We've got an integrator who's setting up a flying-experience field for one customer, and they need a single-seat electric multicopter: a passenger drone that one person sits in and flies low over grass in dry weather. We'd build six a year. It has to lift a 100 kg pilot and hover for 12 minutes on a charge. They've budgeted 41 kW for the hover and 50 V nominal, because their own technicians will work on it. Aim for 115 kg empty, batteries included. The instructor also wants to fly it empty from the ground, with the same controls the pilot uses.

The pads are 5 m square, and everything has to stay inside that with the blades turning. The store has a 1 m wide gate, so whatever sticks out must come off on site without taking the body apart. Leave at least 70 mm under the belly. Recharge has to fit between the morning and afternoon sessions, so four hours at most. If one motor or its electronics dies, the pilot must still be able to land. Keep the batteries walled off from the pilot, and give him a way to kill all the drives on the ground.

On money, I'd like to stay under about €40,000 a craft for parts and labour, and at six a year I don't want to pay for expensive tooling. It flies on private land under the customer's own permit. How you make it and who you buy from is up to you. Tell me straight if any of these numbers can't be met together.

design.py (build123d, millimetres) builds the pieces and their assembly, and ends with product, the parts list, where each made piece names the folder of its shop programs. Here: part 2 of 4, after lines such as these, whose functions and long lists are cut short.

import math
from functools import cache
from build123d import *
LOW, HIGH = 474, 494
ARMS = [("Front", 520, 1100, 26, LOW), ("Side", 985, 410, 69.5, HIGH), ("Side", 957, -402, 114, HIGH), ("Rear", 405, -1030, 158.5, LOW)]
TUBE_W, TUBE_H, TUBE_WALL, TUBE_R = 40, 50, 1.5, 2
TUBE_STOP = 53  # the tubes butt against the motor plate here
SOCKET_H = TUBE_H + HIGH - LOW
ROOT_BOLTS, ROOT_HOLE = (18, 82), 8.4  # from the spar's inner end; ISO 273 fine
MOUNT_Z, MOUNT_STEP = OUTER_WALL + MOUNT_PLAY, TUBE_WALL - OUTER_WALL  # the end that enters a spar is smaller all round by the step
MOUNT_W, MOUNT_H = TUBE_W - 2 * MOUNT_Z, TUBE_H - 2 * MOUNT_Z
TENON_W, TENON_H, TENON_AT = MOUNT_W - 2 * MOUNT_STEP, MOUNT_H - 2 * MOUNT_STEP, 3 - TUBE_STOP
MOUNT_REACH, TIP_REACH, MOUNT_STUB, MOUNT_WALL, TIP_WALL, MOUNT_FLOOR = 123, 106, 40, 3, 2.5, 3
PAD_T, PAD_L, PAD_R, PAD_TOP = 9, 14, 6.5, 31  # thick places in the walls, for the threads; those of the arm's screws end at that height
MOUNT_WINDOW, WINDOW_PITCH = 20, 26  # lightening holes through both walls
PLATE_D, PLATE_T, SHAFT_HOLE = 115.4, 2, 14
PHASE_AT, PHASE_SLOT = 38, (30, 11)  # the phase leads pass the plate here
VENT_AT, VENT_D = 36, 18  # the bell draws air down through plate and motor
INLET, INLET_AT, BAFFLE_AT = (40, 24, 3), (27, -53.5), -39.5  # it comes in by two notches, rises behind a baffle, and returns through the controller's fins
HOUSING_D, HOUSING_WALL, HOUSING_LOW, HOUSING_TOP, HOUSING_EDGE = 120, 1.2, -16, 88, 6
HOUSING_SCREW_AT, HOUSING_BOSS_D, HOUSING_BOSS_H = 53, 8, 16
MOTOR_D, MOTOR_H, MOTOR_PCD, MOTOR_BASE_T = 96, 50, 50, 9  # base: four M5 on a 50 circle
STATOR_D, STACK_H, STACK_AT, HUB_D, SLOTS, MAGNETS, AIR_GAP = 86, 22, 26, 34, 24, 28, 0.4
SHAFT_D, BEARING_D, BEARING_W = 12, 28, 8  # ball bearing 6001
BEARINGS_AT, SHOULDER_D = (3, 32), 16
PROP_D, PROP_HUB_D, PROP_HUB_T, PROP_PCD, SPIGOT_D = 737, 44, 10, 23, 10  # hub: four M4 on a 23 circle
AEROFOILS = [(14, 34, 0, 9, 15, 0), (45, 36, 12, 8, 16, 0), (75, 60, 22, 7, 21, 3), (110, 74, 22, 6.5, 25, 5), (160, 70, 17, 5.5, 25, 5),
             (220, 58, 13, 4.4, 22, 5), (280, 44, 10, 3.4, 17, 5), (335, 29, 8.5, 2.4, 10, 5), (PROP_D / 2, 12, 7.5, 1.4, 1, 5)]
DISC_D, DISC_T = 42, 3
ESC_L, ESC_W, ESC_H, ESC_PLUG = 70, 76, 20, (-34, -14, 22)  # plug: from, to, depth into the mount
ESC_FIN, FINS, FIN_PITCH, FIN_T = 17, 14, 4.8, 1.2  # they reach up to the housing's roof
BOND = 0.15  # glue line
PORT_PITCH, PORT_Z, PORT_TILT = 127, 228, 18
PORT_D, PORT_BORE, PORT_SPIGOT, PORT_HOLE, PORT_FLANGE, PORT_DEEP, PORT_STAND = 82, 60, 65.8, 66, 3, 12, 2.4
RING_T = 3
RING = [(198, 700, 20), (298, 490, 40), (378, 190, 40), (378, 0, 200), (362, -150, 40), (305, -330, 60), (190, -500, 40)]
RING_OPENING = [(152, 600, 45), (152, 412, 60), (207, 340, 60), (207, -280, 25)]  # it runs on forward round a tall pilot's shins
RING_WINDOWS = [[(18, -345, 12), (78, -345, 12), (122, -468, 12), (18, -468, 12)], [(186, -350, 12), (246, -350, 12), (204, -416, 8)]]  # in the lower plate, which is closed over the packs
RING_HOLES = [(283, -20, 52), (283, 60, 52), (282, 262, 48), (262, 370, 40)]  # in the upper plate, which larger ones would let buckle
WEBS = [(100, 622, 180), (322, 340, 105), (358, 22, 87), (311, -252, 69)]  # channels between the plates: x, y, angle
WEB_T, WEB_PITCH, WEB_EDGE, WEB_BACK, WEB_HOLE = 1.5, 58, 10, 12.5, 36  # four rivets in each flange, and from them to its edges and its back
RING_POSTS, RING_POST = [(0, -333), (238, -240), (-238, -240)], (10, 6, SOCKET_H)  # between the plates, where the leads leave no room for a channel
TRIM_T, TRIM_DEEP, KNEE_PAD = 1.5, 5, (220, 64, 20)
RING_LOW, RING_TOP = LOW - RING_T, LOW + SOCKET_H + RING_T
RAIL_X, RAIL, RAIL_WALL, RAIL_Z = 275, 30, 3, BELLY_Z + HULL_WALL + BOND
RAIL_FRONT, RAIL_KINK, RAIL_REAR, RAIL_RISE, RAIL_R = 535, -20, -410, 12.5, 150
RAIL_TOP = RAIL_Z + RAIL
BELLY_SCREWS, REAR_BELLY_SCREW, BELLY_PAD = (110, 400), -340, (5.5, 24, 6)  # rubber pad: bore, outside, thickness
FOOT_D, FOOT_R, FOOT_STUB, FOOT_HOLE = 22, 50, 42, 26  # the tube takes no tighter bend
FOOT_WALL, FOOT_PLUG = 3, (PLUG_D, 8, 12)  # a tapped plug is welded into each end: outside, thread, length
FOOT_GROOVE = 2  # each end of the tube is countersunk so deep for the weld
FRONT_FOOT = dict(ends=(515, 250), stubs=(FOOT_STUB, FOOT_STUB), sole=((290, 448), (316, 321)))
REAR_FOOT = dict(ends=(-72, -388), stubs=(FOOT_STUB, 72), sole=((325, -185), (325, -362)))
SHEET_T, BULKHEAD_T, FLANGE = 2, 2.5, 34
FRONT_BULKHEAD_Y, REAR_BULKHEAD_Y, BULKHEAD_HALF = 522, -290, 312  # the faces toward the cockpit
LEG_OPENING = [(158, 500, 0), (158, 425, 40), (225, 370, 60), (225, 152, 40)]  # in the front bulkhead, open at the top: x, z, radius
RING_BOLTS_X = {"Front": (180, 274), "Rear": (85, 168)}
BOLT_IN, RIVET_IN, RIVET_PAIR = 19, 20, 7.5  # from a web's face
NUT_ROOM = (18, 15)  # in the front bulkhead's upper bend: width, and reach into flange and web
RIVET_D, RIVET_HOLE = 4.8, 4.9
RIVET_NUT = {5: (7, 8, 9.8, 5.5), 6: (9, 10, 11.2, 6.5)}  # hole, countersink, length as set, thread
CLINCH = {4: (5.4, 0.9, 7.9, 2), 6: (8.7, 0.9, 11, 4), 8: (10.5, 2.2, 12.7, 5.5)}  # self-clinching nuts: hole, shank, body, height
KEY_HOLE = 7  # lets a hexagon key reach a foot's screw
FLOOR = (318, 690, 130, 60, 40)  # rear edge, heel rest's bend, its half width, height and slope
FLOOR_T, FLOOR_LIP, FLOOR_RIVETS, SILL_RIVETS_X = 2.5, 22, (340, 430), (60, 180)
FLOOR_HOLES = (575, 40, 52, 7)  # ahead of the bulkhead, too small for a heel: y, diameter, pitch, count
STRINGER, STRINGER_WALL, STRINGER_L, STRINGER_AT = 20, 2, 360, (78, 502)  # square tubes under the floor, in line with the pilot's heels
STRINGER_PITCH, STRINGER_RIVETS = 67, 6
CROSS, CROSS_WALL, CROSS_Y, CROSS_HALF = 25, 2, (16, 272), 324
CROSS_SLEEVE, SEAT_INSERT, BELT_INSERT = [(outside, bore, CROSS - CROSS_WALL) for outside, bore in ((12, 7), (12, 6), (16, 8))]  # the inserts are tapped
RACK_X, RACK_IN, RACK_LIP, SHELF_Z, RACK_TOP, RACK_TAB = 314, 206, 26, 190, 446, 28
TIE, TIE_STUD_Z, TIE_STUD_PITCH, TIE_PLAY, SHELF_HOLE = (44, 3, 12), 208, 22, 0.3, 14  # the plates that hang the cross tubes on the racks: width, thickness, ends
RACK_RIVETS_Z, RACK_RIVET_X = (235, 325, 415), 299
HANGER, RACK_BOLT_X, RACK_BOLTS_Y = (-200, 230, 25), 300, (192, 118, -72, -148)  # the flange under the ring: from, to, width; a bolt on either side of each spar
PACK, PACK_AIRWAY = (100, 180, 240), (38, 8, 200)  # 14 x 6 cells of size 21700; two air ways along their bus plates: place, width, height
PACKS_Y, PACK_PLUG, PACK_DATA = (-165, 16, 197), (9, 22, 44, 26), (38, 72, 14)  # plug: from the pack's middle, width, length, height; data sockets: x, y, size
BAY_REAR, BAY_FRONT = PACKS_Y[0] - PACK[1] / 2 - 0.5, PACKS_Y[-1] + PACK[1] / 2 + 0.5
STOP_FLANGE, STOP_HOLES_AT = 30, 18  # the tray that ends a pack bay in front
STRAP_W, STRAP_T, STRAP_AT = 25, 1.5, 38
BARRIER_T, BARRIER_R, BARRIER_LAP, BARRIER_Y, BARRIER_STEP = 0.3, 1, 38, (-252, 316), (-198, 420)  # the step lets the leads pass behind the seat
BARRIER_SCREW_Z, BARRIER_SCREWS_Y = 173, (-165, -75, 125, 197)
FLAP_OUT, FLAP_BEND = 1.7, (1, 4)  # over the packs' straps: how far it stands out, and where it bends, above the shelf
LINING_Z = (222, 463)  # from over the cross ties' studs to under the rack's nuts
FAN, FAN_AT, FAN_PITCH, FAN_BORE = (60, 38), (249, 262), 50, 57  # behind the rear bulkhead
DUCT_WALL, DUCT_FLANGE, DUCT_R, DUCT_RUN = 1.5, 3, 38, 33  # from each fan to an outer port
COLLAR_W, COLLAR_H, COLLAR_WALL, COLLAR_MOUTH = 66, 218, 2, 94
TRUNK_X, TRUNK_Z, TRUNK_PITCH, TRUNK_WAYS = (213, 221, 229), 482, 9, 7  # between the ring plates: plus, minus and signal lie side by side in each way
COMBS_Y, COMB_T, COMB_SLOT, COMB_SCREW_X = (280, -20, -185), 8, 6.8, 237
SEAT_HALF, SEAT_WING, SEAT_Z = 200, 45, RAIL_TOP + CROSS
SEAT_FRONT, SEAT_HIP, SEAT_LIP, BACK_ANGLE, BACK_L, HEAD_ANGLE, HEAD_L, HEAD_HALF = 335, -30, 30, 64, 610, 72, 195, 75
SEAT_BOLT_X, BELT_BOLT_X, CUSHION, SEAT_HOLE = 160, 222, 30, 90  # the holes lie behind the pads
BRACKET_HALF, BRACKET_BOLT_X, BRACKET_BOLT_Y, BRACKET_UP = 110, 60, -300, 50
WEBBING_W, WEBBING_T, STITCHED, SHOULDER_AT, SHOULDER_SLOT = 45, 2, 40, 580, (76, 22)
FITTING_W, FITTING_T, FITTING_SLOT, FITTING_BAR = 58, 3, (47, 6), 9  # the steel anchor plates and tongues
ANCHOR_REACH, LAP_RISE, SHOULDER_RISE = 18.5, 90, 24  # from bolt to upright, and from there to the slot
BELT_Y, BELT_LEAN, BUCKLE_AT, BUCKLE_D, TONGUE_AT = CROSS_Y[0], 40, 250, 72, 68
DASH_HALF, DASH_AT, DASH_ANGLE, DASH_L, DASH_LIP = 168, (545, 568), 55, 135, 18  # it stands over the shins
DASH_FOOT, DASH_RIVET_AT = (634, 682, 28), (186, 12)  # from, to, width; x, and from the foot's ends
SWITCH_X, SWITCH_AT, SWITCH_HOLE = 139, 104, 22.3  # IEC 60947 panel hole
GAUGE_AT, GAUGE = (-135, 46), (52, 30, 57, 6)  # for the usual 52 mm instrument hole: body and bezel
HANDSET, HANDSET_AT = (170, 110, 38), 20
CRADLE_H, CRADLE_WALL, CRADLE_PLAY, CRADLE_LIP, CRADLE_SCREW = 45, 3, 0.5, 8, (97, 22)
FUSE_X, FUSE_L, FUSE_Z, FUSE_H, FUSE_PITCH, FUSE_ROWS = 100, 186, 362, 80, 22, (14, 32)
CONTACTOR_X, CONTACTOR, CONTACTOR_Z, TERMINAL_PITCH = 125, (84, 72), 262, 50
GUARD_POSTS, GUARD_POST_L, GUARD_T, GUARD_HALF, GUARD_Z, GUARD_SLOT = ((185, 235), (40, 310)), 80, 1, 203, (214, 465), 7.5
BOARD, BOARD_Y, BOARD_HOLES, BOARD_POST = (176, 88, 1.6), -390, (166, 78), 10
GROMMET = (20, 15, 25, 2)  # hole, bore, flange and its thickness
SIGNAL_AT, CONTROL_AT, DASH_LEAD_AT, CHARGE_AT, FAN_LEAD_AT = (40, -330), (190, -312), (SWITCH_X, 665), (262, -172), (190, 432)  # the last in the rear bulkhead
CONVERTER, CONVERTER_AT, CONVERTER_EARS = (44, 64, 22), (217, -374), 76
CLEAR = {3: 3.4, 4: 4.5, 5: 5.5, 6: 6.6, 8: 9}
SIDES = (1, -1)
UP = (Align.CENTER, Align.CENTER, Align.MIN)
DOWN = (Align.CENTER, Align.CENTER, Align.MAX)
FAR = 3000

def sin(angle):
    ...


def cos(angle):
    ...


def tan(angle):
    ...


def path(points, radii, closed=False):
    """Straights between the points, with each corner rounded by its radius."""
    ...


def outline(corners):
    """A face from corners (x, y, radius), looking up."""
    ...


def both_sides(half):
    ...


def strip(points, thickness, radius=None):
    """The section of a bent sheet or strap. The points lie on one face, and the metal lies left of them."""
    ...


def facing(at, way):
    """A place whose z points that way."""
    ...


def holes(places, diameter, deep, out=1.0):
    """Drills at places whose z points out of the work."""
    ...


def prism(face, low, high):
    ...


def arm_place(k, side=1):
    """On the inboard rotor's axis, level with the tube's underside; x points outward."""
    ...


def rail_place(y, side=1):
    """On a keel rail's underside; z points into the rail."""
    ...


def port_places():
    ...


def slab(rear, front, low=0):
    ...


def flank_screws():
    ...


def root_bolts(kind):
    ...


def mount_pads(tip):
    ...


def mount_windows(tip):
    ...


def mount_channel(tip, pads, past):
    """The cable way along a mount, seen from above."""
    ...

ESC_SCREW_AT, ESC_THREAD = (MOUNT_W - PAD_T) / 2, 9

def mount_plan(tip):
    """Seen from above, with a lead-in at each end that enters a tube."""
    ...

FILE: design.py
@cache
def make_mount(tip):
    """A channel that is bonded into the arm's tubes and carries motor and controller; the tip's has one end only."""
    with BuildPart() as mount:
        extrude(mount_plan(tip), MOUNT_H)
        add(prism(mount_channel(tip, mount_pads(tip), 1), MOUNT_FLOOR, MOUNT_H), mode=Mode.SUBTRACT)
        add(prism(mount_channel(tip, [0], 1), PAD_TOP, MOUNT_H), mode=Mode.SUBTRACT)
        if not tip:
            with Locations((TENON_AT, 0, 0), (TENON_AT, 0, MOUNT_H)):
                Box(MOUNT_REACH, MOUNT_W, 2 * MOUNT_STEP, align=(Align.MAX, Align.CENTER, Align.CENTER), mode=Mode.SUBTRACT)
        with Locations((0, 0)):
            Hole(SHAFT_HOLE / 2, 2 * MOUNT_FLOOR)
        with GridLocations(MOTOR_PCD, 0, 2, 1):
            Hole(CLEAR[5] / 2, 2 * MOUNT_FLOOR)
        with Locations((0, 0, MOUNT_H)):
            with GridLocations(0, 2 * ESC_SCREW_AT, 1, 2):
                Cylinder(1.5, ESC_THREAD, align=DOWN, mode=Mode.SUBTRACT)  # M3
                Cylinder(1.25, ESC_THREAD + 2, align=DOWN, mode=Mode.SUBTRACT)
        with BuildSketch(Plane.XZ):
            with Locations(*[(x, MOUNT_H / 2) for x in mount_pads(tip) if x]):
                Circle(3)  # M6
            with Locations(*[(x, MOUNT_H / 2) for x in mount_windows(tip)]):
                Circle(MOUNT_WINDOW / 2)
        extrude(amount=MOUNT_W, both=True, mode=Mode.SUBTRACT)
    return mount.part


@cache
def make_motor_plate():
    with BuildPart() as plate:
        with BuildSketch():
            Circle(PLATE_D / 2)
            Rectangle(2 * TUBE_STOP, PLATE_D + 2, mode=Mode.INTERSECT)
            Circle(SHAFT_HOLE / 2, mode=Mode.SUBTRACT)
            with PolarLocations(MOTOR_PCD / 2, 4):
                Circle(CLEAR[5] / 2, mode=Mode.SUBTRACT)
            with Locations((0, PHASE_AT)):
                SlotOverall(*PHASE_SLOT, mode=Mode.SUBTRACT)
            with PolarLocations(VENT_AT, 4, 45):
                Circle(VENT_D / 2, mode=Mode.SUBTRACT)
            with Locations(*pairs(*INLET_AT)):
                RectangleRounded(*INLET, mode=Mode.SUBTRACT)
            with GridLocations(0, 2 * HOUSING_SCREW_AT, 1, 2):
                Circle(CLEAR[3] / 2, mode=Mode.SUBTRACT)
        extrude(amount=-PLATE_T)
    return plate.part


@cache
def make_housing(tip):
    """Closed on top and open below; it comes down over the arm. Its baffle leaves the cooling air no way but between the controller's fins."""
    with BuildPart() as air:
        with Locations((0, 0, HOUSING_LOW)):
            Cylinder(HOUSING_D / 2 - HOUSING_WALL, HOUSING_TOP - HOUSING_WALL - HOUSING_LOW, align=UP)
        fillet(air.edges().sort_by(Axis.Z)[-1], HOUSING_EDGE - HOUSING_WALL)
        with BuildSketch(Plane.XZ.offset(-BAFFLE_AT)):
            with Locations((0, MOUNT_Z + 0.3)):
                Rectangle(HOUSING_D, HOUSING_TOP, align=(Align.CENTER, Align.MIN))
            with Locations((0, MOUNT_Z + MOUNT_H + ESC_H)):
                Rectangle((FINS - 1) * FIN_PITCH, HOUSING_TOP, align=(Align.CENTER, Align.MIN), mode=Mode.SUBTRACT)
        extrude(amount=HOUSING_WALL / 2, both=True, mode=Mode.SUBTRACT)
    with BuildPart() as housing:
        with Locations((0, 0, HOUSING_LOW)):
            Cylinder(HOUSING_D / 2, HOUSING_TOP - HOUSING_LOW, align=UP)
        fillet(housing.edges().sort_by(Axis.Z)[-1], HOUSING_EDGE)
        add(air.part, mode=Mode.SUBTRACT)
        with BuildSketch(Plane.XY.offset(MOUNT_Z)):
            with GridLocations(0, 2 * HOUSING_SCREW_AT + 3, 1, 2):
                RectangleRounded(HOUSING_BOSS_D, HOUSING_BOSS_D + 3, 3)
            Circle(HOUSING_D / 2 - 1, mode=Mode.INTERSECT)
            with GridLocations(0, 2 * HOUSING_SCREW_AT, 1, 2):
                Circle(1.2, mode=Mode.SUBTRACT)  # pilot for a 2.9 tapping screw
        extrude(amount=HOUSING_BOSS_H)
        with Locations(*[(x * HOUSING_D / 2, 0, TUBE_H + 0.3) for x in ((-1,) if tip else (-1, 1))]):
            Box(20, TUBE_W + 0.6, TUBE_H - HOUSING_LOW + 1, align=DOWN, mode=Mode.SUBTRACT)
    return housing.part


# The motor hangs from its base, at z = 0.
HUB_END = BEARINGS_AT[1] + BEARING_W
BELL_T, BOSS_D, BOSS_H = 4, 40, 9


@cache
def make_motor_base():
    with BuildPart() as base:
        with BuildSketch():
            Circle(MOTOR_D / 2)
            with PolarLocations(VENT_AT, 4, 45):
                Circle(VENT_D / 2, mode=Mode.SUBTRACT)  # cooling air
        extrude(amount=-MOTOR_BASE_T)
        Cylinder(HUB_D / 2, HUB_END, align=DOWN)
        Hole(BEARING_D / 2 - 2)
        Cylinder(BEARING_D / 2, BEARINGS_AT[0] + BEARING_W, align=DOWN, mode=Mode.SUBTRACT)
        with Locations((0, 0, -BEARINGS_AT[1])):
            Cylinder(BEARING_D / 2, BEARING_W, align=DOWN, mode=Mode.SUBTRACT)
        with PolarLocations(MOTOR_PCD / 2, 4):
            Hole(2.5)
    return base.part


@cache
def make_motor_stator():
    with BuildPart() as stator:
        with Locations((0, 0, -STACK_AT)):
            Cylinder(STATOR_D / 2, STACK_H)  # laminations
            Cylinder(STATOR_D / 2 - 3, STACK_H + 9)  # the coils' ends
            Cylinder(STATOR_D / 2 - 17, STACK_H + 9, mode=Mode.SUBTRACT)
            Cylinder(STATOR_D / 2 - 16, STACK_H - 10)  # carrier
            Cylinder(HUB_D / 2, STACK_H, mode=Mode.SUBTRACT)
            with PolarLocations(STATOR_D / 2 - 7, SLOTS):
                Box(15, 1.6, STACK_H + 9, mode=Mode.SUBTRACT)
    return stator.part


@cache
def make_motor_bearing():
    with BuildPart() as bearing:
        Cylinder(BEARING_D / 2, BEARING_W, align=DOWN)
        with BuildSketch(Plane.XY, Plane.XY.offset(-BEARING_W)):
            Circle(BEARING_D / 2 - 2.4)
            Circle(SHAFT_D / 2 + 2.5, mode=Mode.SUBTRACT)
        extrude(amount=0.4, both=True, mode=Mode.SUBTRACT)  # shields
        Hole(SHAFT_D / 2 + 0.02)
    return bearing.part


@cache
def make_motor_bell():
    with BuildPart() as bell:
        with Locations((0, 0, -MOTOR_H)):
            Cylinder(MOTOR_D / 2, MOTOR_H - MOTOR_BASE_T - 1, align=UP)
        chamfer(bell.edges().sort_by(Axis.Z)[0], 3)
        Cylinder(MOTOR_D / 2 - 2, MOTOR_H - BELL_T, align=DOWN, mode=Mode.SUBTRACT)
        with BuildSketch(Plane.XY.offset(-STACK_AT)):
            with PolarLocations(STATOR_D / 2 + AIR_GAP + 1.5, MAGNETS):
                Rectangle(3, 8)
        extrude(amount=STACK_H / 2, both=True)
        with BuildSketch(Plane.XY.offset(-MOTOR_H)):
            with PolarLocations(32, 8):
                RectangleRounded(17, 14, 4)  # the spokes between these are the motor's fan
        extrude(amount=BELL_T, mode=Mode.SUBTRACT)
        with Locations((0, 0, -MOTOR_H)):
            Cylinder(BOSS_D / 2, BOSS_H, align=UP)
            Cylinder(SHOULDER_D / 2, MOTOR_H - HUB_END, align=UP)  # carries the lift into the lower bearing's inner ring
            Cylinder(SHAFT_D / 2, MOTOR_H - 1, align=UP)
            Cylinder(SPIGOT_D / 2, PROP_HUB_T + DISC_T + 9, align=DOWN)
            with PolarLocations(PROP_PCD / 2, 4, 45):
                Cylinder(2, BOSS_H, align=UP, mode=Mode.SUBTRACT)
        chamfer(bell.edges().sort_by(Axis.Z)[0], 2.5)
        with Locations((0, 0, -BEARINGS_AT[0])):
            Cylinder(SHAFT_D / 2 + 2, 1.5, align=UP)  # retaining collar
    return bell.part


@cache
def make_propeller(sense):
    """Hangs from its hub's top face. 1 turns anticlockwise seen from above."""
    shape = [(1, 0), (0.7, 0.45), (0.35, 0.72), (0.1, 0.52), (0, 0), (0.1, -0.26), (0.35, -0.28), (0.7, -0.14), (1, -0.06)]
    with BuildPart() as blade:
        for radius, chord, angle, thick, lead, rise in AEROFOILS:
            with BuildSketch(Plane.YZ.offset(radius)):
                with BuildLine():
                    points = [(u * chord, (v - 0.22) * thick) for u, v in shape]
                    Spline(*[(sense * (lead - u * cos(angle) + v * sin(angle)), rise - PROP_HUB_T / 2 - u * sin(angle) + v * cos(angle)) for u, v in points])
                    Line(edges()[0] @ 1, edges()[0] @ 0)
                make_face()
        loft()
    with BuildPart() as propeller:
        Cylinder(PROP_HUB_D / 2, PROP_HUB_T, align=DOWN)
        with PolarLocations(0, 2):
            add(blade.part)
        with Locations((0, 0)):
            Hole(SPIGOT_D / 2 + 0.05, 20)
        with PolarLocations(PROP_PCD / 2, 4, 45):
            Hole(2.1, 20)
    return propeller.part


@cache
def make_clamp_disc():
    with BuildPart() as disc:
        Cylinder(DISC_D / 2, DISC_T, align=UP)
        chamfer(disc.edges().sort_by(Axis.Z)[-1], 1)
        Hole(SPIGOT_D / 2 + 0.1)
        with PolarLocations(PROP_PCD / 2, 4, 45):
            Hole(CLEAR[4] / 2)
    return disc.part


ESC_SEAT = 9


@cache
def make_speed_controller():
    with BuildPart() as esc:
        with BuildSketch():
            RectangleRounded(ESC_L, ESC_W, 6)
        extrude(amount=ESC_H)
        with Locations((0, 0, ESC_H)):
            with GridLocations(FIN_PITCH, 0, FINS, 1):
                Box(FIN_T, ESC_W - 2, ESC_FIN, align=UP)
        with Locations(((ESC_PLUG[0] + ESC_PLUG[1]) / 2, 0)):
            Box(ESC_PLUG[1] - ESC_PLUG[0] - 2, 26, ESC_PLUG[2], align=DOWN)  # keyed socket for supply and signal
        with Locations((0, PHASE_AT - 4)):
            Box(30, 8, 6, align=DOWN)  # phase sockets
        with Locations((0, 0, ESC_H + ESC_FIN)):
            with GridLocations(0, 2 * ESC_SCREW_AT, 1, 2):
                CounterBoreHole(CLEAR[3] / 2, 3.5, ESC_H + ESC_FIN - ESC_SEAT)
    return esc.part


# ================================================================ Frame
def ring_bolts(kind):
    y = {"Front": FRONT_BULKHEAD_Y - BOLT_IN, "Rear": REAR_BULKHEAD_Y - BULKHEAD_T - BOLT_IN}[kind]
    return [(side * x, y) for x in RING_BOLTS_X[kind] for side in SIDES]


def root_bolt_places():
    return [arm_place(k, side) * Pos(x, 0) for side in SIDES for k, arm in enumerate(ARMS) for x in root_bolts(arm[0])]


def pairs(x, y):
    return [(side * x, y) for side in SIDES]


def board_holes():
    return [(i * BOARD_HOLES[0] / 2, j * BOARD_HOLES[1] / 2) for i in (-1, 0, 1) for j in SIDES]


def board_posts():
    return [(x, BOARD_Y + y) for x, y in board_holes()]


DASH_RIVETS = [p for y in (DASH_FOOT[0] + DASH_RIVET_AT[1], DASH_FOOT[1] - DASH_RIVET_AT[1]) for p in pairs(DASH_RIVET_AT[0], y)]
RACK_BOLTS = [p for y in RACK_BOLTS_Y for p in pairs(RACK_BOLT_X, y)]
WEB_PLACES = [Location((side * x, y, LOW), (0, 0, side * angle)) for x, y, angle in WEBS for side in SIDES]
WEB_RIVETS = [tuple((place * Pos((k - 1.5) * WEB_PITCH, 0)).position)[:2] for place in WEB_PLACES for k in range(4)]
COMB_SCREWS = [p for y in COMBS_Y for p in pairs(COMB_SCREW_X, y)]
CONVERTER_SCREWS = [p for way in SIDES for p in pairs(CONVERTER_AT[0], CONVERTER_AT[1] + way * CONVERTER_EARS / 2)]
FLANK_NUTS = [p for x, y in flank_screws() for p in pairs(x, y)]
UPPER_GROMMETS = pairs(*SIGNAL_AT) + pairs(*CONTROL_AT) + pairs(*DASH_LEAD_AT)
STOP_SIZE = (RACK_X - RACK_IN, RING_LOW - SHELF_Z)


def stop_place(side):
    """The middle of a pack stop's face; x points outboard, z forward."""
    return Plane((side * (RACK_X + RACK_IN) / 2, BAY_FRONT, (RING_LOW + SHELF_Z) / 2), x_dir=(side, 0, 0), z_dir=(0, 1, 0)).location


def stop_holes():
    """On the outside of a pack stop's flanges, looking out: to the rack's web, to the barrier, and to shelf or ring."""
    x, y = STOP_SIZE[0] / 2, STOP_SIZE[1] / 2
    return ([facing((x, at, STOP_HOLES_AT), (1, 0, 0)) for at in (-y / 2, 0, y / 2)], [facing((-x, way * 0.7 * y, STOP_HOLES_AT), (-1, 0, 0)) for way in SIDES],
            [facing((at * x / 2, way * y, STOP_HOLES_AT), (0, way, 0)) for way in SIDES for at in SIDES])


def stop_rivets(side):
    """To the rack's web, to its shelf, and to the ring."""
    web, _, ends = ([stop_place(side) * place for place in places] for places in stop_holes())
    ends.sort(key=lambda place: place.position.Z)
    return web, ends[:2], ends[2:]


def make_ring_plate(upper, sunk=True):
    """The two plates carry the arms' moments round the cockpit: the upper one in compression, the lower in tension."""
    roots = [tuple(place.position)[:2] for place in root_bolt_places()]
    with BuildPart() as plate:
        with BuildSketch():
            add(both_sides(RING))
            add(both_sides(RING_OPENING), mode=Mode.SUBTRACT)
            groups = [(WEB_RIVETS, RIVET_HOLE), (RING_POSTS, CLEAR[6])]
            if upper:
                groups += [(roots, ROOT_HOLE), (pairs(BRACKET_BOLT_X, BRACKET_BOLT_Y), CLEAR[8]), (board_posts() + COMB_SCREWS, CLEAR[3]), (CONVERTER_SCREWS, CLEAR[4]), (DASH_RIVETS, RIVET_HOLE),
                           (UPPER_GROMMETS, GROMMET[0]), (pairs(*CHARGE_AT), SWITCH_HOLE), *[(pairs(x, y), diameter) for x, y, diameter in RING_HOLES]]
            else:
                groups += [(roots, CLINCH[8][0]), (ring_bolts("Front") + ring_bolts("Rear") + RACK_BOLTS, CLEAR[6]), (pairs(*CHARGE_AT), GROMMET[0]),
                           ([tuple(place.position)[:2] for side in SIDES for place in stop_rivets(side)[2]], RIVET_HOLE)]
                add([outline([(side * x, y, r) for x, y, r in window]) for window in RING_WINDOWS for side in SIDES], mode=Mode.SUBTRACT)
            for points, diameter in groups:
                with Locations(*points):
                    Circle(diameter / 2, mode=Mode.SUBTRACT)
        extrude(amount=RING_T)
        if upper and sunk:  # drilled after the laser
            with Locations(*[(x, y, RING_T) for x, y in FLANK_NUTS]):
                CounterSinkHole(RIVET_NUT[5][0] / 2, RIVET_NUT[5][1] / 2, counter_sink_angle=90)
    return plate.part


@cache
def make_ring_web():
    """A channel riveted between the ring plates, so that the upper one can't buckle from spar to spar."""
    channel = strip([(-WEB_EDGE, 0), (WEB_BACK, 0), (WEB_BACK, SOCKET_H), (-WEB_EDGE, SOCKET_H)], WEB_T)
    with BuildPart() as web:
        add(across(channel, 1.5 * WEB_PITCH + WEB_EDGE))
        with GridLocations(WEB_PITCH, 0, 4, 1):
            Hole(RIVET_HOLE / 2)
        with BuildSketch(Plane.XZ.offset(-WEB_BACK)):
            with Locations((0, SOCKET_H / 2)):
                with GridLocations(WEB_PITCH, 0, 3, 1):
                    Circle(WEB_HOLE / 2)
        extrude(amount=WEB_T, mode=Mode.SUBTRACT)
    return web.part


def make_edge_trim(corners, sheet, rear=-FAR / 2, front=FAR / 2):
    """Covers the edge of an opening, or a length of it, for the pilot, the belts and the leads."""
    opening = both_sides(corners)
    with BuildPart() as trim:
        for out, low, high, mode in ((TRIM_DEEP, -TRIM_T, sheet + TRIM_T, Mode.ADD), (TRIM_DEEP + 1, 0, sheet, Mode.SUBTRACT), (0, 0, sheet, Mode.ADD), (-TRIM_T, -FAR, FAR, Mode.SUBTRACT)):
            add(prism(Face(opening.outer_wire().offset_2d(out)) if out else opening, low, high), mode=mode)
        add(slab(rear, front, -FAR / 2), mode=Mode.INTERSECT)
    return trim.part


@cache
def make_comb():
    """Stands between the ring plates and holds each arm's leads in a way of their own; the barrier closes the ways, and is screwed to it."""
    inner, outer, low, high = RING_OPENING[-1][0], COMB_SCREW_X + 6, LOW + BOND, LOW + SOCKET_H
    with BuildPart() as comb:
        with BuildSketch(Plane.XZ):
            add(outline([(inner, low, 1), (outer, low, 1), (outer, high, 1), (inner, high, 1)]))
            with Locations(*[(inner, TRUNK_Z + way * TRUNK_PITCH) for way in range(TRUNK_WAYS)]):
                SlotOverall(2 * (TRUNK_X[-1] + 2 - inner), COMB_SLOT, mode=Mode.SUBTRACT)
        extrude(amount=COMB_T / 2, both=True)
        add(holes([Pos(COMB_SCREW_X, 0, high)], 2.4, 14), mode=Mode.SUBTRACT)  # pilot for a 2.9 tapping screw
    return comb.part

RAIL_POINTS = [(0, RAIL_FRONT, RAIL_Z + RAIL / 2), (0, RAIL_KINK + RAIL / 2 * tan(RAIL_RISE / 2), RAIL_Z + RAIL / 2),
               (0, RAIL_REAR, rail_place(RAIL_REAR).position.Z + RAIL / 2 / cos(RAIL_RISE))]
REAR_RIVET_Y = REAR_BULKHEAD_Y + RIVET_IN - RAIL * sin(RAIL_RISE)  # on the rail's underside


def rail_rivets(side=1):
    """On the rail's top: floor, front bulkhead, rear bulkhead."""
    top = lambda y, x=0: rail_place(y, side) * Pos(x, 0, RAIL)
    return [top(y) for y in FLOOR_RIVETS], [top(FRONT_BULKHEAD_Y - RIVET_IN - 10, x * RIVET_PAIR) for x in SIDES], [top(REAR_RIVET_Y, x * RIVET_PAIR) for x in SIDES]


def rail_nuts(side=1):
    """Rivet nuts by thread: underneath for the hull, on top for the cross tubes."""
    return {5: [rail_place(y, side) * Rot(180, 0, 0) for y in (*BELLY_SCREWS, REAR_BELLY_SCREW)], 6: [rail_place(y, side) * Pos(0, 0, RAIL) for y in CROSS_Y]}


def rail_holes():
    """Places, diameters and countersinks; each goes through one wall."""
    feet = [rail_place(y) for y in FRONT_FOOT["ends"] + REAR_FOOT["ends"]]
    groups = [([foot * Rot(180, 0, 0) for foot in feet], CLEAR[8], 0), ([foot * Pos(0, 0, RAIL) for foot in feet], 15, 0), (sum(rail_rivets(), []), RIVET_HOLE, 0),
              *[(places, *RIVET_NUT[size][:2]) for size, places in rail_nuts().items()]]
    return [([Pos(-RAIL_X, 0) * place for place in places], diameter, sink) for places, diameter, sink in groups]


@cache
def make_rail():
    with BuildPart() as rail:
        with BuildSketch(Plane(RAIL_POINTS[0], x_dir=(1, 0, 0), z_dir=(0, -1, 0))):
            Rectangle(RAIL, RAIL)
            Rectangle(RAIL - 2 * RAIL_WALL, RAIL - 2 * RAIL_WALL, mode=Mode.SUBTRACT)
        sweep(path=path(RAIL_POINTS, (0, RAIL_R, 0)))
        add([drill for places, diameter, _ in rail_holes() for drill in holes(places, diameter, RAIL_WALL + 1)], mode=Mode.SUBTRACT)
        add([place * Solid.make_cone(1, sink / 2 + 1, sink / 2, Plane.XY.offset(1 - sink / 2)) for places, _, sink in rail_holes() if sink for place in places], mode=Mode.SUBTRACT)
    return rail.part


def foot_points(foot, side):
    """From one rail seat down to the ground, along it and up to the other."""
    seats = [rail_place(y, side) for y in foot["ends"]]
    knees = [(seat * Pos(0, 0, -stub)).position for seat, stub in zip(seats, foot["stubs"])]
    return [seats[0].position, knees[0], *[Vector(side * x, y, FOOT_D / 2) for x, y in foot["sole"]], knees[1], seats[1].position]


def make_foot(foot, side):
    with BuildPart() as hoop:
        with BuildSketch(Plane(rail_place(foot["ends"][0], side))):
            Circle(FOOT_D / 2)
            Circle(FOOT_D / 2 - FOOT_WALL, mode=Mode.SUBTRACT)
        sweep(path=path(foot_points(foot, side), (0, FOOT_R, FOOT_R, FOOT_R, FOOT_R, 0)))
        chamfer([end.inner_wires()[0].edge() for end in hoop.faces().filter_by(GeomType.PLANE)], FOOT_GROOVE)
    return hoop.part


def across(profile, half):
    """A side view (y, z) drawn out to both sides."""
    return Solid.extrude(Plane.YZ.offset(-half) * profile, (2 * half, 0, 0))


def lengthwise(profile, rear, front):
    """A view from behind (x, z) drawn out along y."""
    return Solid.extrude(Plane.XZ.offset(-rear) * profile, (0, front - rear, 0))


def sill_rivets():
    """They hang the floor on the front bulkhead; on the floor's underside."""
    return [Pos(*p, RAIL_TOP) for x in SILL_RIVETS_X for p in pairs(x, FRONT_BULKHEAD_Y - RIVET_IN - 10)]


def key_holes():
    return [Pos(*p, RAIL_TOP + FLOOR_T + BULKHEAD_T) for p in pairs(RAIL_X, FRONT_FOOT["ends"][0])]


STRINGER_HOLES = [Pos(0, (k - (STRINGER_RIVETS - 1) / 2) * STRINGER_PITCH) for k in range(STRINGER_RIVETS)]
STRINGER_PLACES = [Pos(*p, RAIL_TOP) for p in pairs(*STRINGER_AT)]


@cache
def make_stringer():
    """Riveted under the floor from its rear lip to the heel rest, which it carries past the front bulkhead; its top is z = 0."""
    with BuildPart() as stringer:
        with Locations((0, 0, -STRINGER / 2)):
            Box(STRINGER, STRINGER_L, STRINGER)
            Box(STRINGER - 2 * STRINGER_WALL, FAR, STRINGER - 2 * STRINGER_WALL, mode=Mode.SUBTRACT)
        with Locations(*STRINGER_HOLES):
            Hole(RIVET_HOLE / 2, STRINGER / 2)
    return stringer.part


def make_floor():
    """Stiffened by a lip that turns down between the rails, and by two stringers."""
    (rear, bend, half, heel, slope), (y, diameter, pitch, count) = FLOOR, FLOOR_HOLES
    wide, narrow, lip = RAIL_X + RAIL / 2, RAIL_X - RAIL / 2 - 5, rear - 2 * FLOOR_T
    with BuildPart() as floor:
        add(across(strip([(lip, RAIL_TOP - FLOOR_LIP), (lip, RAIL_TOP), (bend, RAIL_TOP), (bend + heel * cos(slope), RAIL_TOP + heel * sin(slope))], FLOOR_T), wide))
        add(prism(both_sides([(half, FAR / 2, 0), (half, bend - 20, 10), (wide, RAIL_FRONT, 0), (wide, rear, 0), (narrow, rear, 2), (narrow, 0, 0)]), 0, FAR), mode=Mode.INTERSECT)
        add(holes([place for side in SIDES for place in sum(rail_rivets(side)[:2], [])] + sill_rivets(), RIVET_HOLE, 1, 5) + holes(key_holes(), KEY_HOLE, 8), mode=Mode.SUBTRACT)
        add(holes([place * at for place in STRINGER_PLACES for at in STRINGER_HOLES], RIVET_HOLE, 1, 5), mode=Mode.SUBTRACT)
        with Locations((0, y)):
            with GridLocations(pitch, 0, count, 1):
                Hole(diameter / 2, FAR)
    return floor.part


def rack_rivets(side):
    """On the racks' end tabs; z points away from the bulkhead."""
    return [facing((side * RACK_RIVET_X, y + way * SHEET_T, z), (0, way, 0)) for y, way in ((FRONT_BULKHEAD_Y, -1), (REAR_BULKHEAD_Y, 1)) for z in RACK_RIVETS_Z]


def make_front_bulkhead(drilled=True):
    y, low = FRONT_BULKHEAD_Y, RAIL_TOP + FLOOR_T
    with BuildPart() as bulkhead:
        add(across(strip([(y - FLANGE, RING_LOW - BULKHEAD_T), (y, RING_LOW - BULKHEAD_T), (y, low + BULKHEAD_T), (y - FLANGE - 8, low + BULKHEAD_T)], BULKHEAD_T), BULKHEAD_HALF))
        add(lengthwise(both_sides(LEG_OPENING), y - FLANGE - 1, y + 5), mode=Mode.SUBTRACT)
        for side in SIDES:  # room for a root bolt's nut, across the bend
            x = (arm_place(0, side) * Pos(root_bolts("Front")[1], 0)).position.X
            with BuildSketch(Plane.XY.offset(RING_LOW)):
                with Locations((x, y)):
                    RectangleRounded(NUT_ROOM[0], 2 * NUT_ROOM[1], 5)
            extrude(amount=-NUT_ROOM[1], mode=Mode.SUBTRACT)
        add(holes([Pos(*p, RING_LOW) for p in ring_bolts("Front")], CLINCH[6][0], 5), mode=Mode.SUBTRACT)
        add(holes([place for side in SIDES for place in rail_rivets(side)[1]] + sill_rivets(), RIVET_HOLE, 1, 8), mode=Mode.SUBTRACT)
        add(holes([place for side in SIDES for place in rack_rivets(side)[:3]], RIVET_HOLE, 8), mode=Mode.SUBTRACT)
        if drilled:  # after bending, being so near the bend
            add(holes(key_holes(), KEY_HOLE, 5), mode=Mode.SUBTRACT)
    return bulkhead.part


def panel_fixings():
    """x, z and thread of all that is screwed through the rear bulkhead and the power panel."""
    return ([(side * (FUSE_X + way * 75), FUSE_Z, 5) for side in SIDES for way in SIDES] + [(side * CONTACTOR_X + way * 30, CONTACTOR_Z - 20, 5) for side in SIDES for way in SIDES]
            + [(side * x, z, 4) for x, z in GUARD_POSTS for side in SIDES])


def fan_screws():
    return [(i * FAN_PITCH / 2, j * FAN_PITCH / 2) for i in SIDES for j in SIDES]


def fan_place(side):
    """On the rear bulkhead's back; z points with the air, to the tail."""
    return Plane((side * FAN_AT[0], REAR_BULKHEAD_Y - BULKHEAD_T, FAN_AT[1]), x_dir=(1, 0, 0), z_dir=(0, -1, 0)).location


def make_rear_bulkhead():
    y, seat = REAR_BULKHEAD_Y - BULKHEAD_T, lambda y: rail_place(y).position.Z + RAIL / cos(RAIL_RISE)
    with BuildPart() as bulkhead:
        add(across(strip([(y - FLANGE, RING_LOW - BULKHEAD_T), (y, RING_LOW - BULKHEAD_T), (y, seat(y)), (y + FLANGE, seat(y + FLANGE))], BULKHEAD_T), BULKHEAD_HALF))
        with BuildSketch(Plane.XZ.offset(-y + 1)):
            with Locations((0, 205)):
                with GridLocations(PORT_PITCH, 0, 3, 1):
                    SlotOverall(100, 22)  # the cockpit's air to the middle port
            with Locations(*pairs(*FAN_AT)):
                Circle(FAN_BORE / 2)
                with Locations(*fan_screws()):
                    Circle(CLEAR[4] / 2)
            with Locations(*pairs(*FAN_LEAD_AT)):
                Circle(GROMMET[0] / 2)
            with Locations(*pairs(FUSE_X + 7, 330)):
                RectangleRounded(106, 136, 20)
        extrude(amount=-5, mode=Mode.SUBTRACT)
        add(holes([Pos(*p, RING_LOW) for p in ring_bolts("Rear")], CLINCH[6][0], 5), mode=Mode.SUBTRACT)
        add(holes([arm_place(3, side) * Pos(root_bolts("Rear")[0], 0) for side in SIDES], 28, 8), mode=Mode.SUBTRACT)  # room for a root bolt's nut
        add(holes([place for side in SIDES for place in rail_rivets(side)[2]], RIVET_HOLE, 1, 8) + holes([place for side in SIDES for place in rack_rivets(side)[3:]], RIVET_HOLE, 8), mode=Mode.SUBTRACT)
        add([drill for x, z, size in panel_fixings() for drill in holes([facing((x, y, z), (0, -1, 0))], CLEAR[size], 5)], mode=Mode.SUBTRACT)
    return bulkhead.part


STRAP_Z = SHELF_Z + PACK[2]
STRAPS_Y = [y + way * STRAP_AT for y in PACKS_Y for way in SIDES]
PACK_X = RACK_X - PACK[0] / 2 - 0.5


def tie_studs(side):
    """On the inside of a rack's web; z points outboard."""
    return [facing((side * RACK_X, y + way * TIE_STUD_PITCH / 2, TIE_STUD_Z), (side, 0, 0)) for y in CROSS_Y for way in SIDES]


def lip_screws(side):
    return [facing((side * RACK_IN, y, BARRIER_SCREW_Z), (-side, 0, 0)) for y in BARRIER_SCREWS_Y]


def make_rack(side):
    """The shelf for three packs, and the deep side member between the bulkheads; it hangs on the ring under the side arms, and carries the seat's cross tubes."""
    rear, front, set_back, end = REAR_BULKHEAD_Y, FRONT_BULKHEAD_Y, 3 * SHEET_T, BAY_FRONT + STOP_FLANGE + 1
    with BuildPart() as rack:
        add(lengthwise(strip([(RACK_X, RACK_TOP), (RACK_X, SHELF_Z), (RACK_IN, SHELF_Z), (RACK_IN, SHELF_Z - RACK_LIP)], SHEET_T), rear + set_back, front - set_back))
        add(lengthwise(strip([(RACK_X - HANGER[2], RING_LOW - SHEET_T), (RACK_X, RING_LOW - SHEET_T), (RACK_X, RACK_TOP - 10)], SHEET_T), *HANGER[:2]))
        tabs = strip([(RACK_X - RACK_TAB, front - SHEET_T), (RACK_X, front - SHEET_T), (RACK_X, rear + SHEET_T), (RACK_X - RACK_TAB, rear + SHEET_T)], SHEET_T)
        add(prism(tabs, SHELF_Z + 22, RACK_TOP - 16))
        add(prism(outline([(0, end, 0), (RACK_X - 24, end, 8), (RACK_X - 24, FAR, 0), (0, FAR, 0)]), 0, SHELF_Z + 1), mode=Mode.SUBTRACT)
        add(prism(outline([(0, rear, 0), (RACK_X - 14, rear, 0), (RACK_X - 14, rear + 40, 4), (0, rear + 40, 0)]), 0, SHELF_Z + 1), mode=Mode.SUBTRACT)
        with BuildSketch(Plane.YZ.offset(RACK_X)):
            with Locations(*[(y, STRAP_Z + STRAP_T / 2) for y in STRAPS_Y]):
                SlotOverall(STRAP_W + 6, 4)
            with Locations(*[(y, 320) for y in (*PACKS_Y, 400)]):
                RectangleRounded(140, 176, 40)
        extrude(amount=SHEET_T, mode=Mode.SUBTRACT)
        add(holes(rack_rivets(1), RIVET_HOLE, 5) + holes(sum(stop_rivets(1)[:2], []), RIVET_HOLE, 1, 5) + holes(tie_studs(1), 6, 1, 5), mode=Mode.SUBTRACT)
        add(holes([Pos(RACK_BOLT_X, y, RING_LOW) for y in RACK_BOLTS_Y], CLINCH[6][0], 5) + holes(lip_screws(1), CLINCH[4][0], 5), mode=Mode.SUBTRACT)
        add(holes([Pos(RAIL_X, y, SHELF_Z) for y in CROSS_Y], SHELF_HOLE, 5), mode=Mode.SUBTRACT)  # the cross tubes' screws go in through these
        if side < 0:
            mirror(about=Plane.YZ, mode=Mode.REPLACE)
    return rack.part


@cache
def make_cross_tie():
    """Takes a cross tube's end in its window, so that in flight pilot and hull hang on the rack by two studs in shear."""
    (width, thickness, end), studs = TIE, TIE_STUD_Z - RAIL_TOP - CROSS / 2
    with BuildPart() as tie:
        with BuildSketch():
            with Locations((0, -CROSS / 2 - end)):
                RectangleRounded(width, CROSS / 2 + studs + 2 * end, 6, align=(Align.CENTER, Align.MIN))
            with Locations((0, TIE_PLAY / 2)):
                Rectangle(CROSS + TIE_PLAY, CROSS + TIE_PLAY, mode=Mode.SUBTRACT)
            with Locations(*pairs(TIE_STUD_PITCH / 2, studs)):
                Circle(CLEAR[6] / 2, mode=Mode.SUBTRACT)
        extrude(amount=thickness)
    return tie.part


@cache
def make_pack_stop():
    """Riveted to web, shelf and ring, it holds a row of packs in a nose-in landing; their cooling air comes in through its slots."""
    (width, height), (at, slot, tall) = STOP_SIZE, PACK_AIRWAY
    channel = lambda half: strip([(-half, STOP_FLANGE), (-half, 0), (half, 0), (half, STOP_FLANGE)], WEB_T)
    web, barrier, ends = stop_holes()
    with BuildPart() as stop:
        add(lengthwise(channel(width / 2), 3 * WEB_T - height / 2, height / 2 - 3 * WEB_T))
        add(across(channel(height / 2), width / 2 - 3 * WEB_T))
        with BuildSketch():
            with Locations(*[(PACK_X - RACK_IN - width / 2 + way * (at - 2), 0) for way in SIDES]):
                SlotOverall(tall + 30, slot + 4, rotation=90)
        extrude(amount=WEB_T, mode=Mode.SUBTRACT)
        add(holes(web + ends, RIVET_HOLE, 3) + holes(barrier, CLINCH[4][0], 3), mode=Mode.SUBTRACT)
    return stop.part


def barrier_screws(side):
    """Into the shelf's lip and the pack stop; z points to the pilot."""
    return lip_screws(side) + [stop_place(side) * place for place in stop_holes()[1]]


@cache
def make_lining():
    """Steel on the inside of a rack's web, bonded with heat-proof silicone and kept there by the packs. It shuts the web's openings beside them."""
    low, high = LINING_Z
    with BuildPart() as lining:
        with BuildSketch(Plane.YZ):
            with Locations(((BAY_REAR + BAY_FRONT) / 2, (low + high) / 2)):
                Rectangle(BAY_FRONT - BAY_REAR - 3, high - low)
            with Locations(*[(y, STRAP_Z + STRAP_T / 2) for y in STRAPS_Y]):
                SlotOverall(STRAP_W + 6, 4, mode=Mode.SUBTRACT)
        extrude(amount=BARRIER_T / 2, both=True)
    return lining.part


def make_barrier(side):
    """The cockpit's side wall. With shelf, stop and lower ring plate it shuts the packs off from the pilot, and it covers the leads between the ring plates."""
    x, low, (rear, front), (step_y, step_z) = RACK_IN, SHELF_Z - RACK_LIP, BARRIER_Y, BARRIER_STEP
    with BuildPart() as barrier:
        add(lengthwise(strip([(x, low), (x, RING_TOP), (x + BARRIER_LAP, RING_TOP)], BARRIER_T, BARRIER_R), rear, front))
        with BuildSketch(Plane.YZ):
            add(outline([(rear - 1, step_z, 0), (step_y, step_z, 10), (step_y, FAR, 0), (rear - 1, FAR, 0)]))
            with Locations(*[(y, low) for y in STRAPS_Y]):
                RectangleRounded(STRAP_W + 4, 2 * (RACK_LIP + 6), 2)  # the packs' straps pass round the lip here
        extrude(amount=RACK_X, mode=Mode.SUBTRACT)
        flap = strip([(x - FLAP_OUT, low), (x - FLAP_OUT, SHELF_Z + FLAP_BEND[0]), (x, SHELF_Z + FLAP_BEND[1]), (x, SHELF_Z + 8)], BARRIER_T, BARRIER_R)
        add([lengthwise(flap, y - STRAP_W / 2 - 1.5, y + STRAP_W / 2 + 1.5) for y in STRAPS_Y])  # slit free at its sides, it covers the strap
        add(holes(barrier_screws(1), CLEAR[5], 1) + holes([Pos(COMB_SCREW_X, y, RING_TOP) for y in COMBS_Y], CLEAR[3], 1), mode=Mode.SUBTRACT)
        if side < 0:
            mirror(about=Plane.YZ, mode=Mode.REPLACE)
    return barrier.part


@cache
def make_air_collar():
    """Gathers the air from the rear pack's end for the fan, and is the packs' rear stop. It stands on the bulkhead, and widens past the rack's tab."""
    mouth, deep = PACK_X - FAN_AT[0], BAY_REAR - REAR_BULKHEAD_Y - BOND
    with BuildPart() as collar:
        for wall, mode in ((0, Mode.ADD), (COLLAR_WALL, Mode.SUBTRACT)):
            for z, x, width in ((0, 0, COLLAR_W), (6, 0, COLLAR_W), (deep, mouth, COLLAR_MOUTH)):
                with BuildSketch(Plane.XY.offset(z)):
                    with Locations((x, 0)):
                        RectangleRounded(width - 2 * wall, COLLAR_H - 2 * wall, 5 - wall)
            loft(ruled=True, mode=mode)
    return collar.part


@cache
def make_fan():
    size, deep = FAN
    with BuildPart() as fan:
        with BuildSketch(Plane.XY, Plane.XY.offset(deep - 4)):
            RectangleRounded(size, size, 4)
            with Locations(*fan_screws()):
                Circle(2.15, mode=Mode.SUBTRACT)
        extrude(amount=4)
        Cylinder(size / 2 - 0.2, deep, align=UP)
        Hole(FAN_BORE / 2)
        with Locations((0, 0, deep / 2)):
            Cylinder(size / 4, deep - 2)  # motor
            with PolarLocations(FAN_BORE / 2 - 7.5, 7):
                Box(14, 1.2, 20, rotation=(40, 0, 0))
        with Locations((0, 0, deep - 2.5)):
            with PolarLocations(FAN_BORE / 2 - 7, 3):
                Box(15, 3, 3)  # struts
    return fan.part


def make_duct(side):
    """Leads the packs' cooling air, and any gas that they vent, from the fan overboard; the port ring enters its socket."""
    fan, port = fan_place(1) * Pos(0, 0, FAN[1]), port_places()[-1] * Pos(0, 0, PORT_STAND - PORT_DEEP)
    points = [(place * Pos(0, 0, z)).position for place, z in ((fan, 0), (fan, DUCT_FLANGE + DUCT_RUN), (port, -DUCT_FLANGE - DUCT_RUN), (port, -1))]
    with BuildPart() as duct:
        with BuildSketch(Plane(fan)):
            Circle(FAN_BORE / 2 + DUCT_WALL)
            Circle(FAN_BORE / 2, mode=Mode.SUBTRACT)
        sweep(path=path(points, (0, DUCT_R, DUCT_R, 0)))
        with BuildSketch(Plane(fan)):
            RectangleRounded(FAN[0], FAN[0], 4)
            Circle(FAN_BORE / 2 + DUCT_WALL / 2, mode=Mode.SUBTRACT)
            with Locations(*fan_screws()):
                Circle(CLEAR[4] / 2, mode=Mode.SUBTRACT)
        extrude(amount=DUCT_FLANGE)
        for start, length, bore in ((-2.5, 2, FAN_BORE + DUCT_WALL), (-0.5, 4.5, PORT_SPIGOT + 0.8)):
            with BuildSketch(Plane(port).offset(start)):
                Circle(PORT_SPIGOT / 2 + 0.4 + DUCT_WALL)
                Circle(bore / 2, mode=Mode.SUBTRACT)
            extrude(amount=length)
        if side < 0:
            mirror(about=Plane.YZ, mode=Mode.REPLACE)
    return duct.part


# Place, screw, and the hole by which a sleeve drops in onto the lower wall. The seat's and the belt's bolts are screwed in from below, as studs.
CROSS_HOLES = [(x, size, sleeve[0] + 0.5) for x, size, sleeve in ((SEAT_BOLT_X, 6, SEAT_INSERT), (BELT_BOLT_X, 8, BELT_INSERT), (RAIL_X, 6, CROSS_SLEEVE))]


@cache
def make_cross_tube():
    with BuildPart() as cross:
        Box(2 * CROSS_HALF, CROSS, CROSS)
        Box(FAR, CROSS - 2 * CROSS_WALL, CROSS - 2 * CROSS_WALL, mode=Mode.SUBTRACT)
        for x, size, diameter in CROSS_HOLES:
            with Locations(*pairs(x, 0)):
                Hole(CLEAR[size] / 2)
                Cylinder(diameter / 2, CROSS, align=UP, mode=Mode.SUBTRACT)
    return cross.part


# ================================================================ Cockpit
# Planes on the seat sheet's hidden face; z points to the pilot, y up the back.
BACK = Plane((0, SEAT_HIP, SEAT_Z), x_dir=(-1, 0, 0), z_dir=(0, sin(BACK_ANGLE), cos(BACK_ANGLE)))
HEAD = Plane(BACK.from_local_coords((0, BACK_L)), x_dir=(-1, 0, 0), z_dir=(0, sin(HEAD_ANGLE), cos(HEAD_ANGLE)))
BRACKET_AT = (RING_TOP - SEAT_Z) / sin(BACK_ANGLE)
BRACKET_SCREWS = [BACK.location * Pos(x, y) for x, y in pairs(BRACKET_HALF - 20, BRACKET_AT + BRACKET_UP - 16)]
SLOT_CORNERS = [(SHOULDER_SLOT[0] / 2, way * SHOULDER_SLOT[1] / 2, 8) for way in SIDES]


def side_view(plane, along, out=0):
    return tuple(plane.from_local_coords((0, along, out)))[1:]


def make_seat():
    lip = (SEAT_FRONT + SEAT_LIP * cos(35), SEAT_Z + SEAT_LIP * sin(35))
    wings = strip([(-SEAT_HALF, SEAT_WING), (-SEAT_HALF, 0), (SEAT_HALF, 0), (SEAT_HALF, SEAT_WING)], SHEET_T)
    with BuildPart() as seat:
        add(across(strip([side_view(HEAD, HEAD_L), side_view(HEAD, 0), side_view(BACK, 0), (SEAT_FRONT, SEAT_Z), lip], SHEET_T), SEAT_HALF - 4 * SHEET_T))
        add(lengthwise(Pos(0, SEAT_Z) * wings, SEAT_HIP + 35, SEAT_FRONT - 15))
        add(BACK.location * Rot(90, 0, 0) * prism(wings, -BACK_L + 15, -35))
        with BuildSketch(HEAD):
            for side in SIDES:
                add(outline([(side * x, y, 0) for x, y in ((SEAT_HALF - 4 * SHEET_T, 14), (SEAT_HALF, 14), (SEAT_HALF, HEAD_L), (HEAD_HALF, HEAD_L))]))
            with Locations((0, HEAD_L / 2)):
                Circle(SEAT_HOLE / 2)
        extrude(amount=5, both=True, mode=Mode.SUBTRACT)
        with BuildSketch(BACK):
            with Locations(*pairs(BRACKET_BOLT_X, SHOULDER_AT)):
                add(both_sides(SLOT_CORNERS))
            with Locations((0, 260)):
                with GridLocations(120, 130, 3, 3):
                    Circle(SEAT_HOLE / 2)
        extrude(amount=5, both=True, mode=Mode.SUBTRACT)
        add(holes([Pos(*p, SEAT_Z) for y in CROSS_Y for p in pairs(SEAT_BOLT_X, y)] + BRACKET_SCREWS, CLEAR[6], 1, 5), mode=Mode.SUBTRACT)
    return seat.part


def make_seat_bracket():
    """Ties the seat's back to the ring, and covers the leads behind it."""
    with BuildPart() as bracket:
        fold = side_view(BACK, BRACKET_AT)
        add(across(strip([(BRACKET_BOLT_Y - 16, RING_TOP), fold, side_view(BACK, BRACKET_AT + BRACKET_UP)], SHEET_T), BRACKET_HALF))
        add(holes([Pos(*p, RING_TOP) for p in pairs(BRACKET_BOLT_X, BRACKET_BOLT_Y)], CLEAR[8], 1, 5) + holes(BRACKET_SCREWS, CLINCH[6][0], 5), mode=Mode.SUBTRACT)
    return bracket.part


def make_pad(width, length, thickness=CUSHION, top_width=None):
    """An upholstered pad, held on by hook-and-loop tape."""
    with BuildPart() as pad:
        extrude(both_sides([((top_width or width) / 2, length, 28), (width / 2, 0, 28)]), thickness)
        fillet(pad.edges().group_by(Axis.Z)[-1], 12)
    return pad.part


PAD_FRONT = SHEET_T + CUSHION
LAP = Plane((0, BELT_Y, SEAT_Z), x_dir=(1, 0, 0), z_dir=(0, sin(BELT_LEAN), cos(BELT_LEAN)))  # z runs up the lap belt
BAR_EDGE = FITTING_SLOT[1] / 2 - 0.5  # from a slot's middle to where the webbing turns round the bar


@cache
def make_anchor(rise, lean=0):
    """A bent steel plate with its bolt at the origin; the slot in its upright lies square to the belt."""
    half, top = FITTING_W / 2, rise + FITTING_SLOT[1] / 2 + FITTING_BAR
    at = lambda along, aside, radius=0: (along * sin(lean) + aside * cos(lean), along * cos(lean) - aside * sin(lean), radius)
    with BuildPart() as anchor:
        add(across(strip([(-16, 0), (ANCHOR_REACH + FITTING_T, 0), (ANCHOR_REACH + FITTING_T, 3 * FITTING_T)], FITTING_T), half))
        with BuildSketch(Plane.XZ.offset(-ANCHOR_REACH - FITTING_T)):
            add(outline([(-half, 3 * FITTING_T, 0), (half, 3 * FITTING_T, 0), *[at(rise - 10, half)] * (lean > 0), at(top, half, 6), at(top, -half, 6), *[at(rise - 10, -half)] * (lean < 0)]))
            with Locations(at(rise, 0)[:2]):
                RectangleRounded(*FITTING_SLOT, 1, rotation=-lean, mode=Mode.SUBTRACT)
        extrude(amount=FITTING_T)
        add(holes([Pos(0, 0, FITTING_T)], CLEAR[8], 5), mode=Mode.SUBTRACT)
    return anchor.part


@cache
def make_tongue(offset):
    """It points to the buckle's middle; the webbing turns back through its slot, and is pinched under the adjuster's frame."""
    length, aim = FITTING_SLOT[1] + 2 * FITTING_BAR, math.degrees(math.atan2(offset, TONGUE_AT - FITTING_BAR))
    with BuildPart() as tongue:
        with BuildSketch():
            with Locations((TONGUE_AT, offset)):
                RectangleRounded(length, FITTING_W, 4)
            with PolarLocations(22, 1, aim):
                Rectangle(math.hypot(offset, TONGUE_AT - FITTING_BAR) - 18, 18, align=(Align.MIN, Align.CENTER))
            with Locations((TONGUE_AT, offset)):
                RectangleRounded(*FITTING_SLOT[::-1], 1, mode=Mode.SUBTRACT)
        extrude(amount=FITTING_T)
        with BuildSketch(Plane.YZ.offset(TONGUE_AT + BAR_EDGE + 2)):
            with Locations((offset, FITTING_T / 2)):
                RectangleRounded(FITTING_W - 4, FITTING_T + 2 * WEBBING_T + 4, 2)
                Rectangle(FITTING_SLOT[0], FITTING_T + 2 * WEBBING_T, mode=Mode.SUBTRACT)
        extrude(amount=6)
    return tongue.part


def make_buckle():
    """A turn of its knob frees the tongues, which lie between z = 0 and their thickness."""
    with BuildPart() as buckle:
        with Locations((0, 0, -6)):
            Cylinder(BUCKLE_D / 2, 18, align=UP)
            Cylinder(BUCKLE_D / 2 - 10, 26, align=UP)
        fillet(buckle.edges().sort_by(Axis.Z)[-1], 4)
        with BuildSketch():
            Circle(BUCKLE_D)
            Circle(21, mode=Mode.SUBTRACT)
        extrude(amount=FITTING_T, mode=Mode.SUBTRACT)
    return buckle.part


def stitching(near, start):
    """Where a loop's two legs are sewn together, beyond an anchor's bar."""
    return outline([(near, start, 0), (near + FITTING_T, start, 0), (near + FITTING_T, start + STITCHED, 0), (near, start + STITCHED, 0)])


@cache
def make_shoulder_strap():
    """Sewn round its anchor's bar on the ring; through the seat's slot, over shoulder and chest, and back through the tongue."""
    near, bar = BRACKET_BOLT_Y + ANCHOR_REACH, RING_TOP + SHEET_T + SHOULDER_RISE + BAR_EDGE
    sewn_to, far = bar + FITTING_BAR + 1 + STITCHED, near + FITTING_T
    eye = lambda out, up: tuple(LAP.from_local_coords((0, -TONGUE_AT - out, BUCKLE_AT + up)))[1:]
    points = [(far, sewn_to), (far, bar), (near, bar), (near, sewn_to + 4), side_view(BACK, SHOULDER_AT, -14), side_view(BACK, SHOULDER_AT, 150), side_view(BACK, 440, 240),
              eye(50, FITTING_T), eye(BAR_EDGE, FITTING_T), eye(BAR_EDGE, 0), eye(90, 0)]
    with BuildPart() as strap:
        add(across(strip(points, WEBBING_T, 1), WEBBING_W / 2))
        add(across(stitching(near, sewn_to - STITCHED), WEBBING_W / 2))
    return strap.part


@cache
def make_lap_belt():
    """One half: sewn round its anchor's bar, over the hip, and back through the tongue."""
    far, bar = BELT_BOLT_X - ANCHOR_REACH, LAP_RISE + BAR_EDGE
    sewn_to, near, eye = bar + FITTING_BAR + 1 + STITCHED, far - FITTING_T, TONGUE_AT + BAR_EDGE
    points = [(far, sewn_to), (far, bar), (near, bar), (near, BUCKLE_AT - 80), (120, BUCKLE_AT), (eye, BUCKLE_AT), (eye, BUCKLE_AT + FITTING_T), (eye + 90, BUCKLE_AT + FITTING_T)]
    with BuildPart() as belt:
        add(lengthwise(strip(points, WEBBING_T, 1), -WEBBING_W / 2, WEBBING_W / 2))
        add(lengthwise(stitching(near, sewn_to - STITCHED), -WEBBING_W / 2, WEBBING_W / 2))
    return belt.part


DASH = Plane((0, *DASH_AT), x_dir=(1, 0, 0), z_dir=(0, -sin(DASH_ANGLE), cos(DASH_ANGLE)))  # its hidden face
CRADLE = DASH.location * Pos(0, HANDSET_AT, SHEET_T)


def make_dash():
    """Its cheeks stand on the ring's front beam, and take a blow on the stop button; toward the shins it ends in a turned lip."""
    cheeks = strip([(-DASH_HALF, -DASH_L), (-DASH_HALF, 0), (DASH_HALF, 0), (DASH_HALF, -DASH_L)], SHEET_T)
    rear, front, width = DASH_FOOT
    with BuildPart() as dash:
        add(DASH.location * Rot(90, 0, 0) * prism(cheeks, -DASH_L, -14))
        add(slab(0, front, RING_TOP + 3 * SHEET_T), mode=Mode.INTERSECT)
        add(across(strip([side_view(DASH, 0, -DASH_LIP), side_view(DASH, 0), side_view(DASH, DASH_L)], SHEET_T), DASH_HALF - 3 * SHEET_T))
        for side in SIDES:
            foot = [(side * DASH_HALF, RING_TOP + 12), (side * DASH_HALF, RING_TOP), (side * (DASH_HALF + width), RING_TOP)]
            add(lengthwise(strip(foot[::side], SHEET_T), rear, front))
        add(holes([DASH.location * Pos(*p) for p in pairs(SWITCH_X, SWITCH_AT)], SWITCH_HOLE, 1, 5) + holes([DASH.location * Pos(*GAUGE_AT)], GAUGE[0] + 0.4, 1, 5), mode=Mode.SUBTRACT)
        add(holes([CRADLE * Pos(*p) for p in pairs(*CRADLE_SCREW)], CLEAR[4], 5) + holes([Pos(*p, RING_TOP) for p in DASH_RIVETS], RIVET_HOLE, 1, 5), mode=Mode.SUBTRACT)
    return dash.part


def make_gauge():
    """Shows the charge and the hottest pack, and sounds when either, or a control supply, nears its limit; the panel's face is z = 0."""
    body, deep, bezel, proud = GAUGE
    with BuildPart() as gauge:
        Cylinder(bezel / 2, proud, align=UP)
        fillet(gauge.edges().sort_by(Axis.Z)[-1], 2)
        Cylinder(body / 2, deep, align=DOWN)
        with Locations((0, 0, proud)):
            Box(38, 24, 2, mode=Mode.SUBTRACT)  # display
    return gauge.part


def make_cradle():
    """A pocket on the dash, from which the handset lifts out."""
    width, depth, low = HANDSET[0] + 2 * CRADLE_PLAY, HANDSET[2] + CRADLE_PLAY, (Align.CENTER, Align.MIN, Align.MIN)
    with BuildPart() as cradle:
        with Locations((0, -CRADLE_WALL)):
            Box(width + 2 * CRADLE_WALL, CRADLE_H + CRADLE_WALL, depth + CRADLE_WALL, align=low)
        fillet(cradle.edges().group_by(Axis.Z)[-1].filter_by(Axis.Y), CRADLE_WALL)
        with BuildSketch():
            with Locations((0, CRADLE_SCREW[1])):
                RectangleRounded(2 * CRADLE_SCREW[0] + 18, 30, 6)
            with Locations(*pairs(*CRADLE_SCREW)):
                Circle(CLEAR[4] / 2, mode=Mode.SUBTRACT)
        extrude(amount=CRADLE_WALL)
        Box(width, FAR, depth, align=low, mode=Mode.SUBTRACT)
        with BuildSketch():
            with Locations((0, CRADLE_LIP + CRADLE_H)):
                RectangleRounded(width - 2 * CRADLE_LIP, 2 * CRADLE_H, 10)
        extrude(amount=2 * depth, mode=Mode.SUBTRACT)
    return cradle.part


def make_handset():
    with BuildPart() as handset:
        Box(*HANDSET, align=UP)
        fillet(handset.edges().filter_by(Axis.Z), 18)
        fillet(handset.edges().group_by(Axis.Z)[-1], 6)
        with Locations((0, 8, HANDSET[2])):
            with GridLocations(96, 0, 2, 1):
                Cylinder(24, 6, mode=Mode.SUBTRACT)
                Cylinder(3.5, 44)  # sticks
        with Locations((0, -34, HANDSET[2])):
            Box(70, 22, 2, mode=Mode.SUBTRACT)  # display
    return handset.part
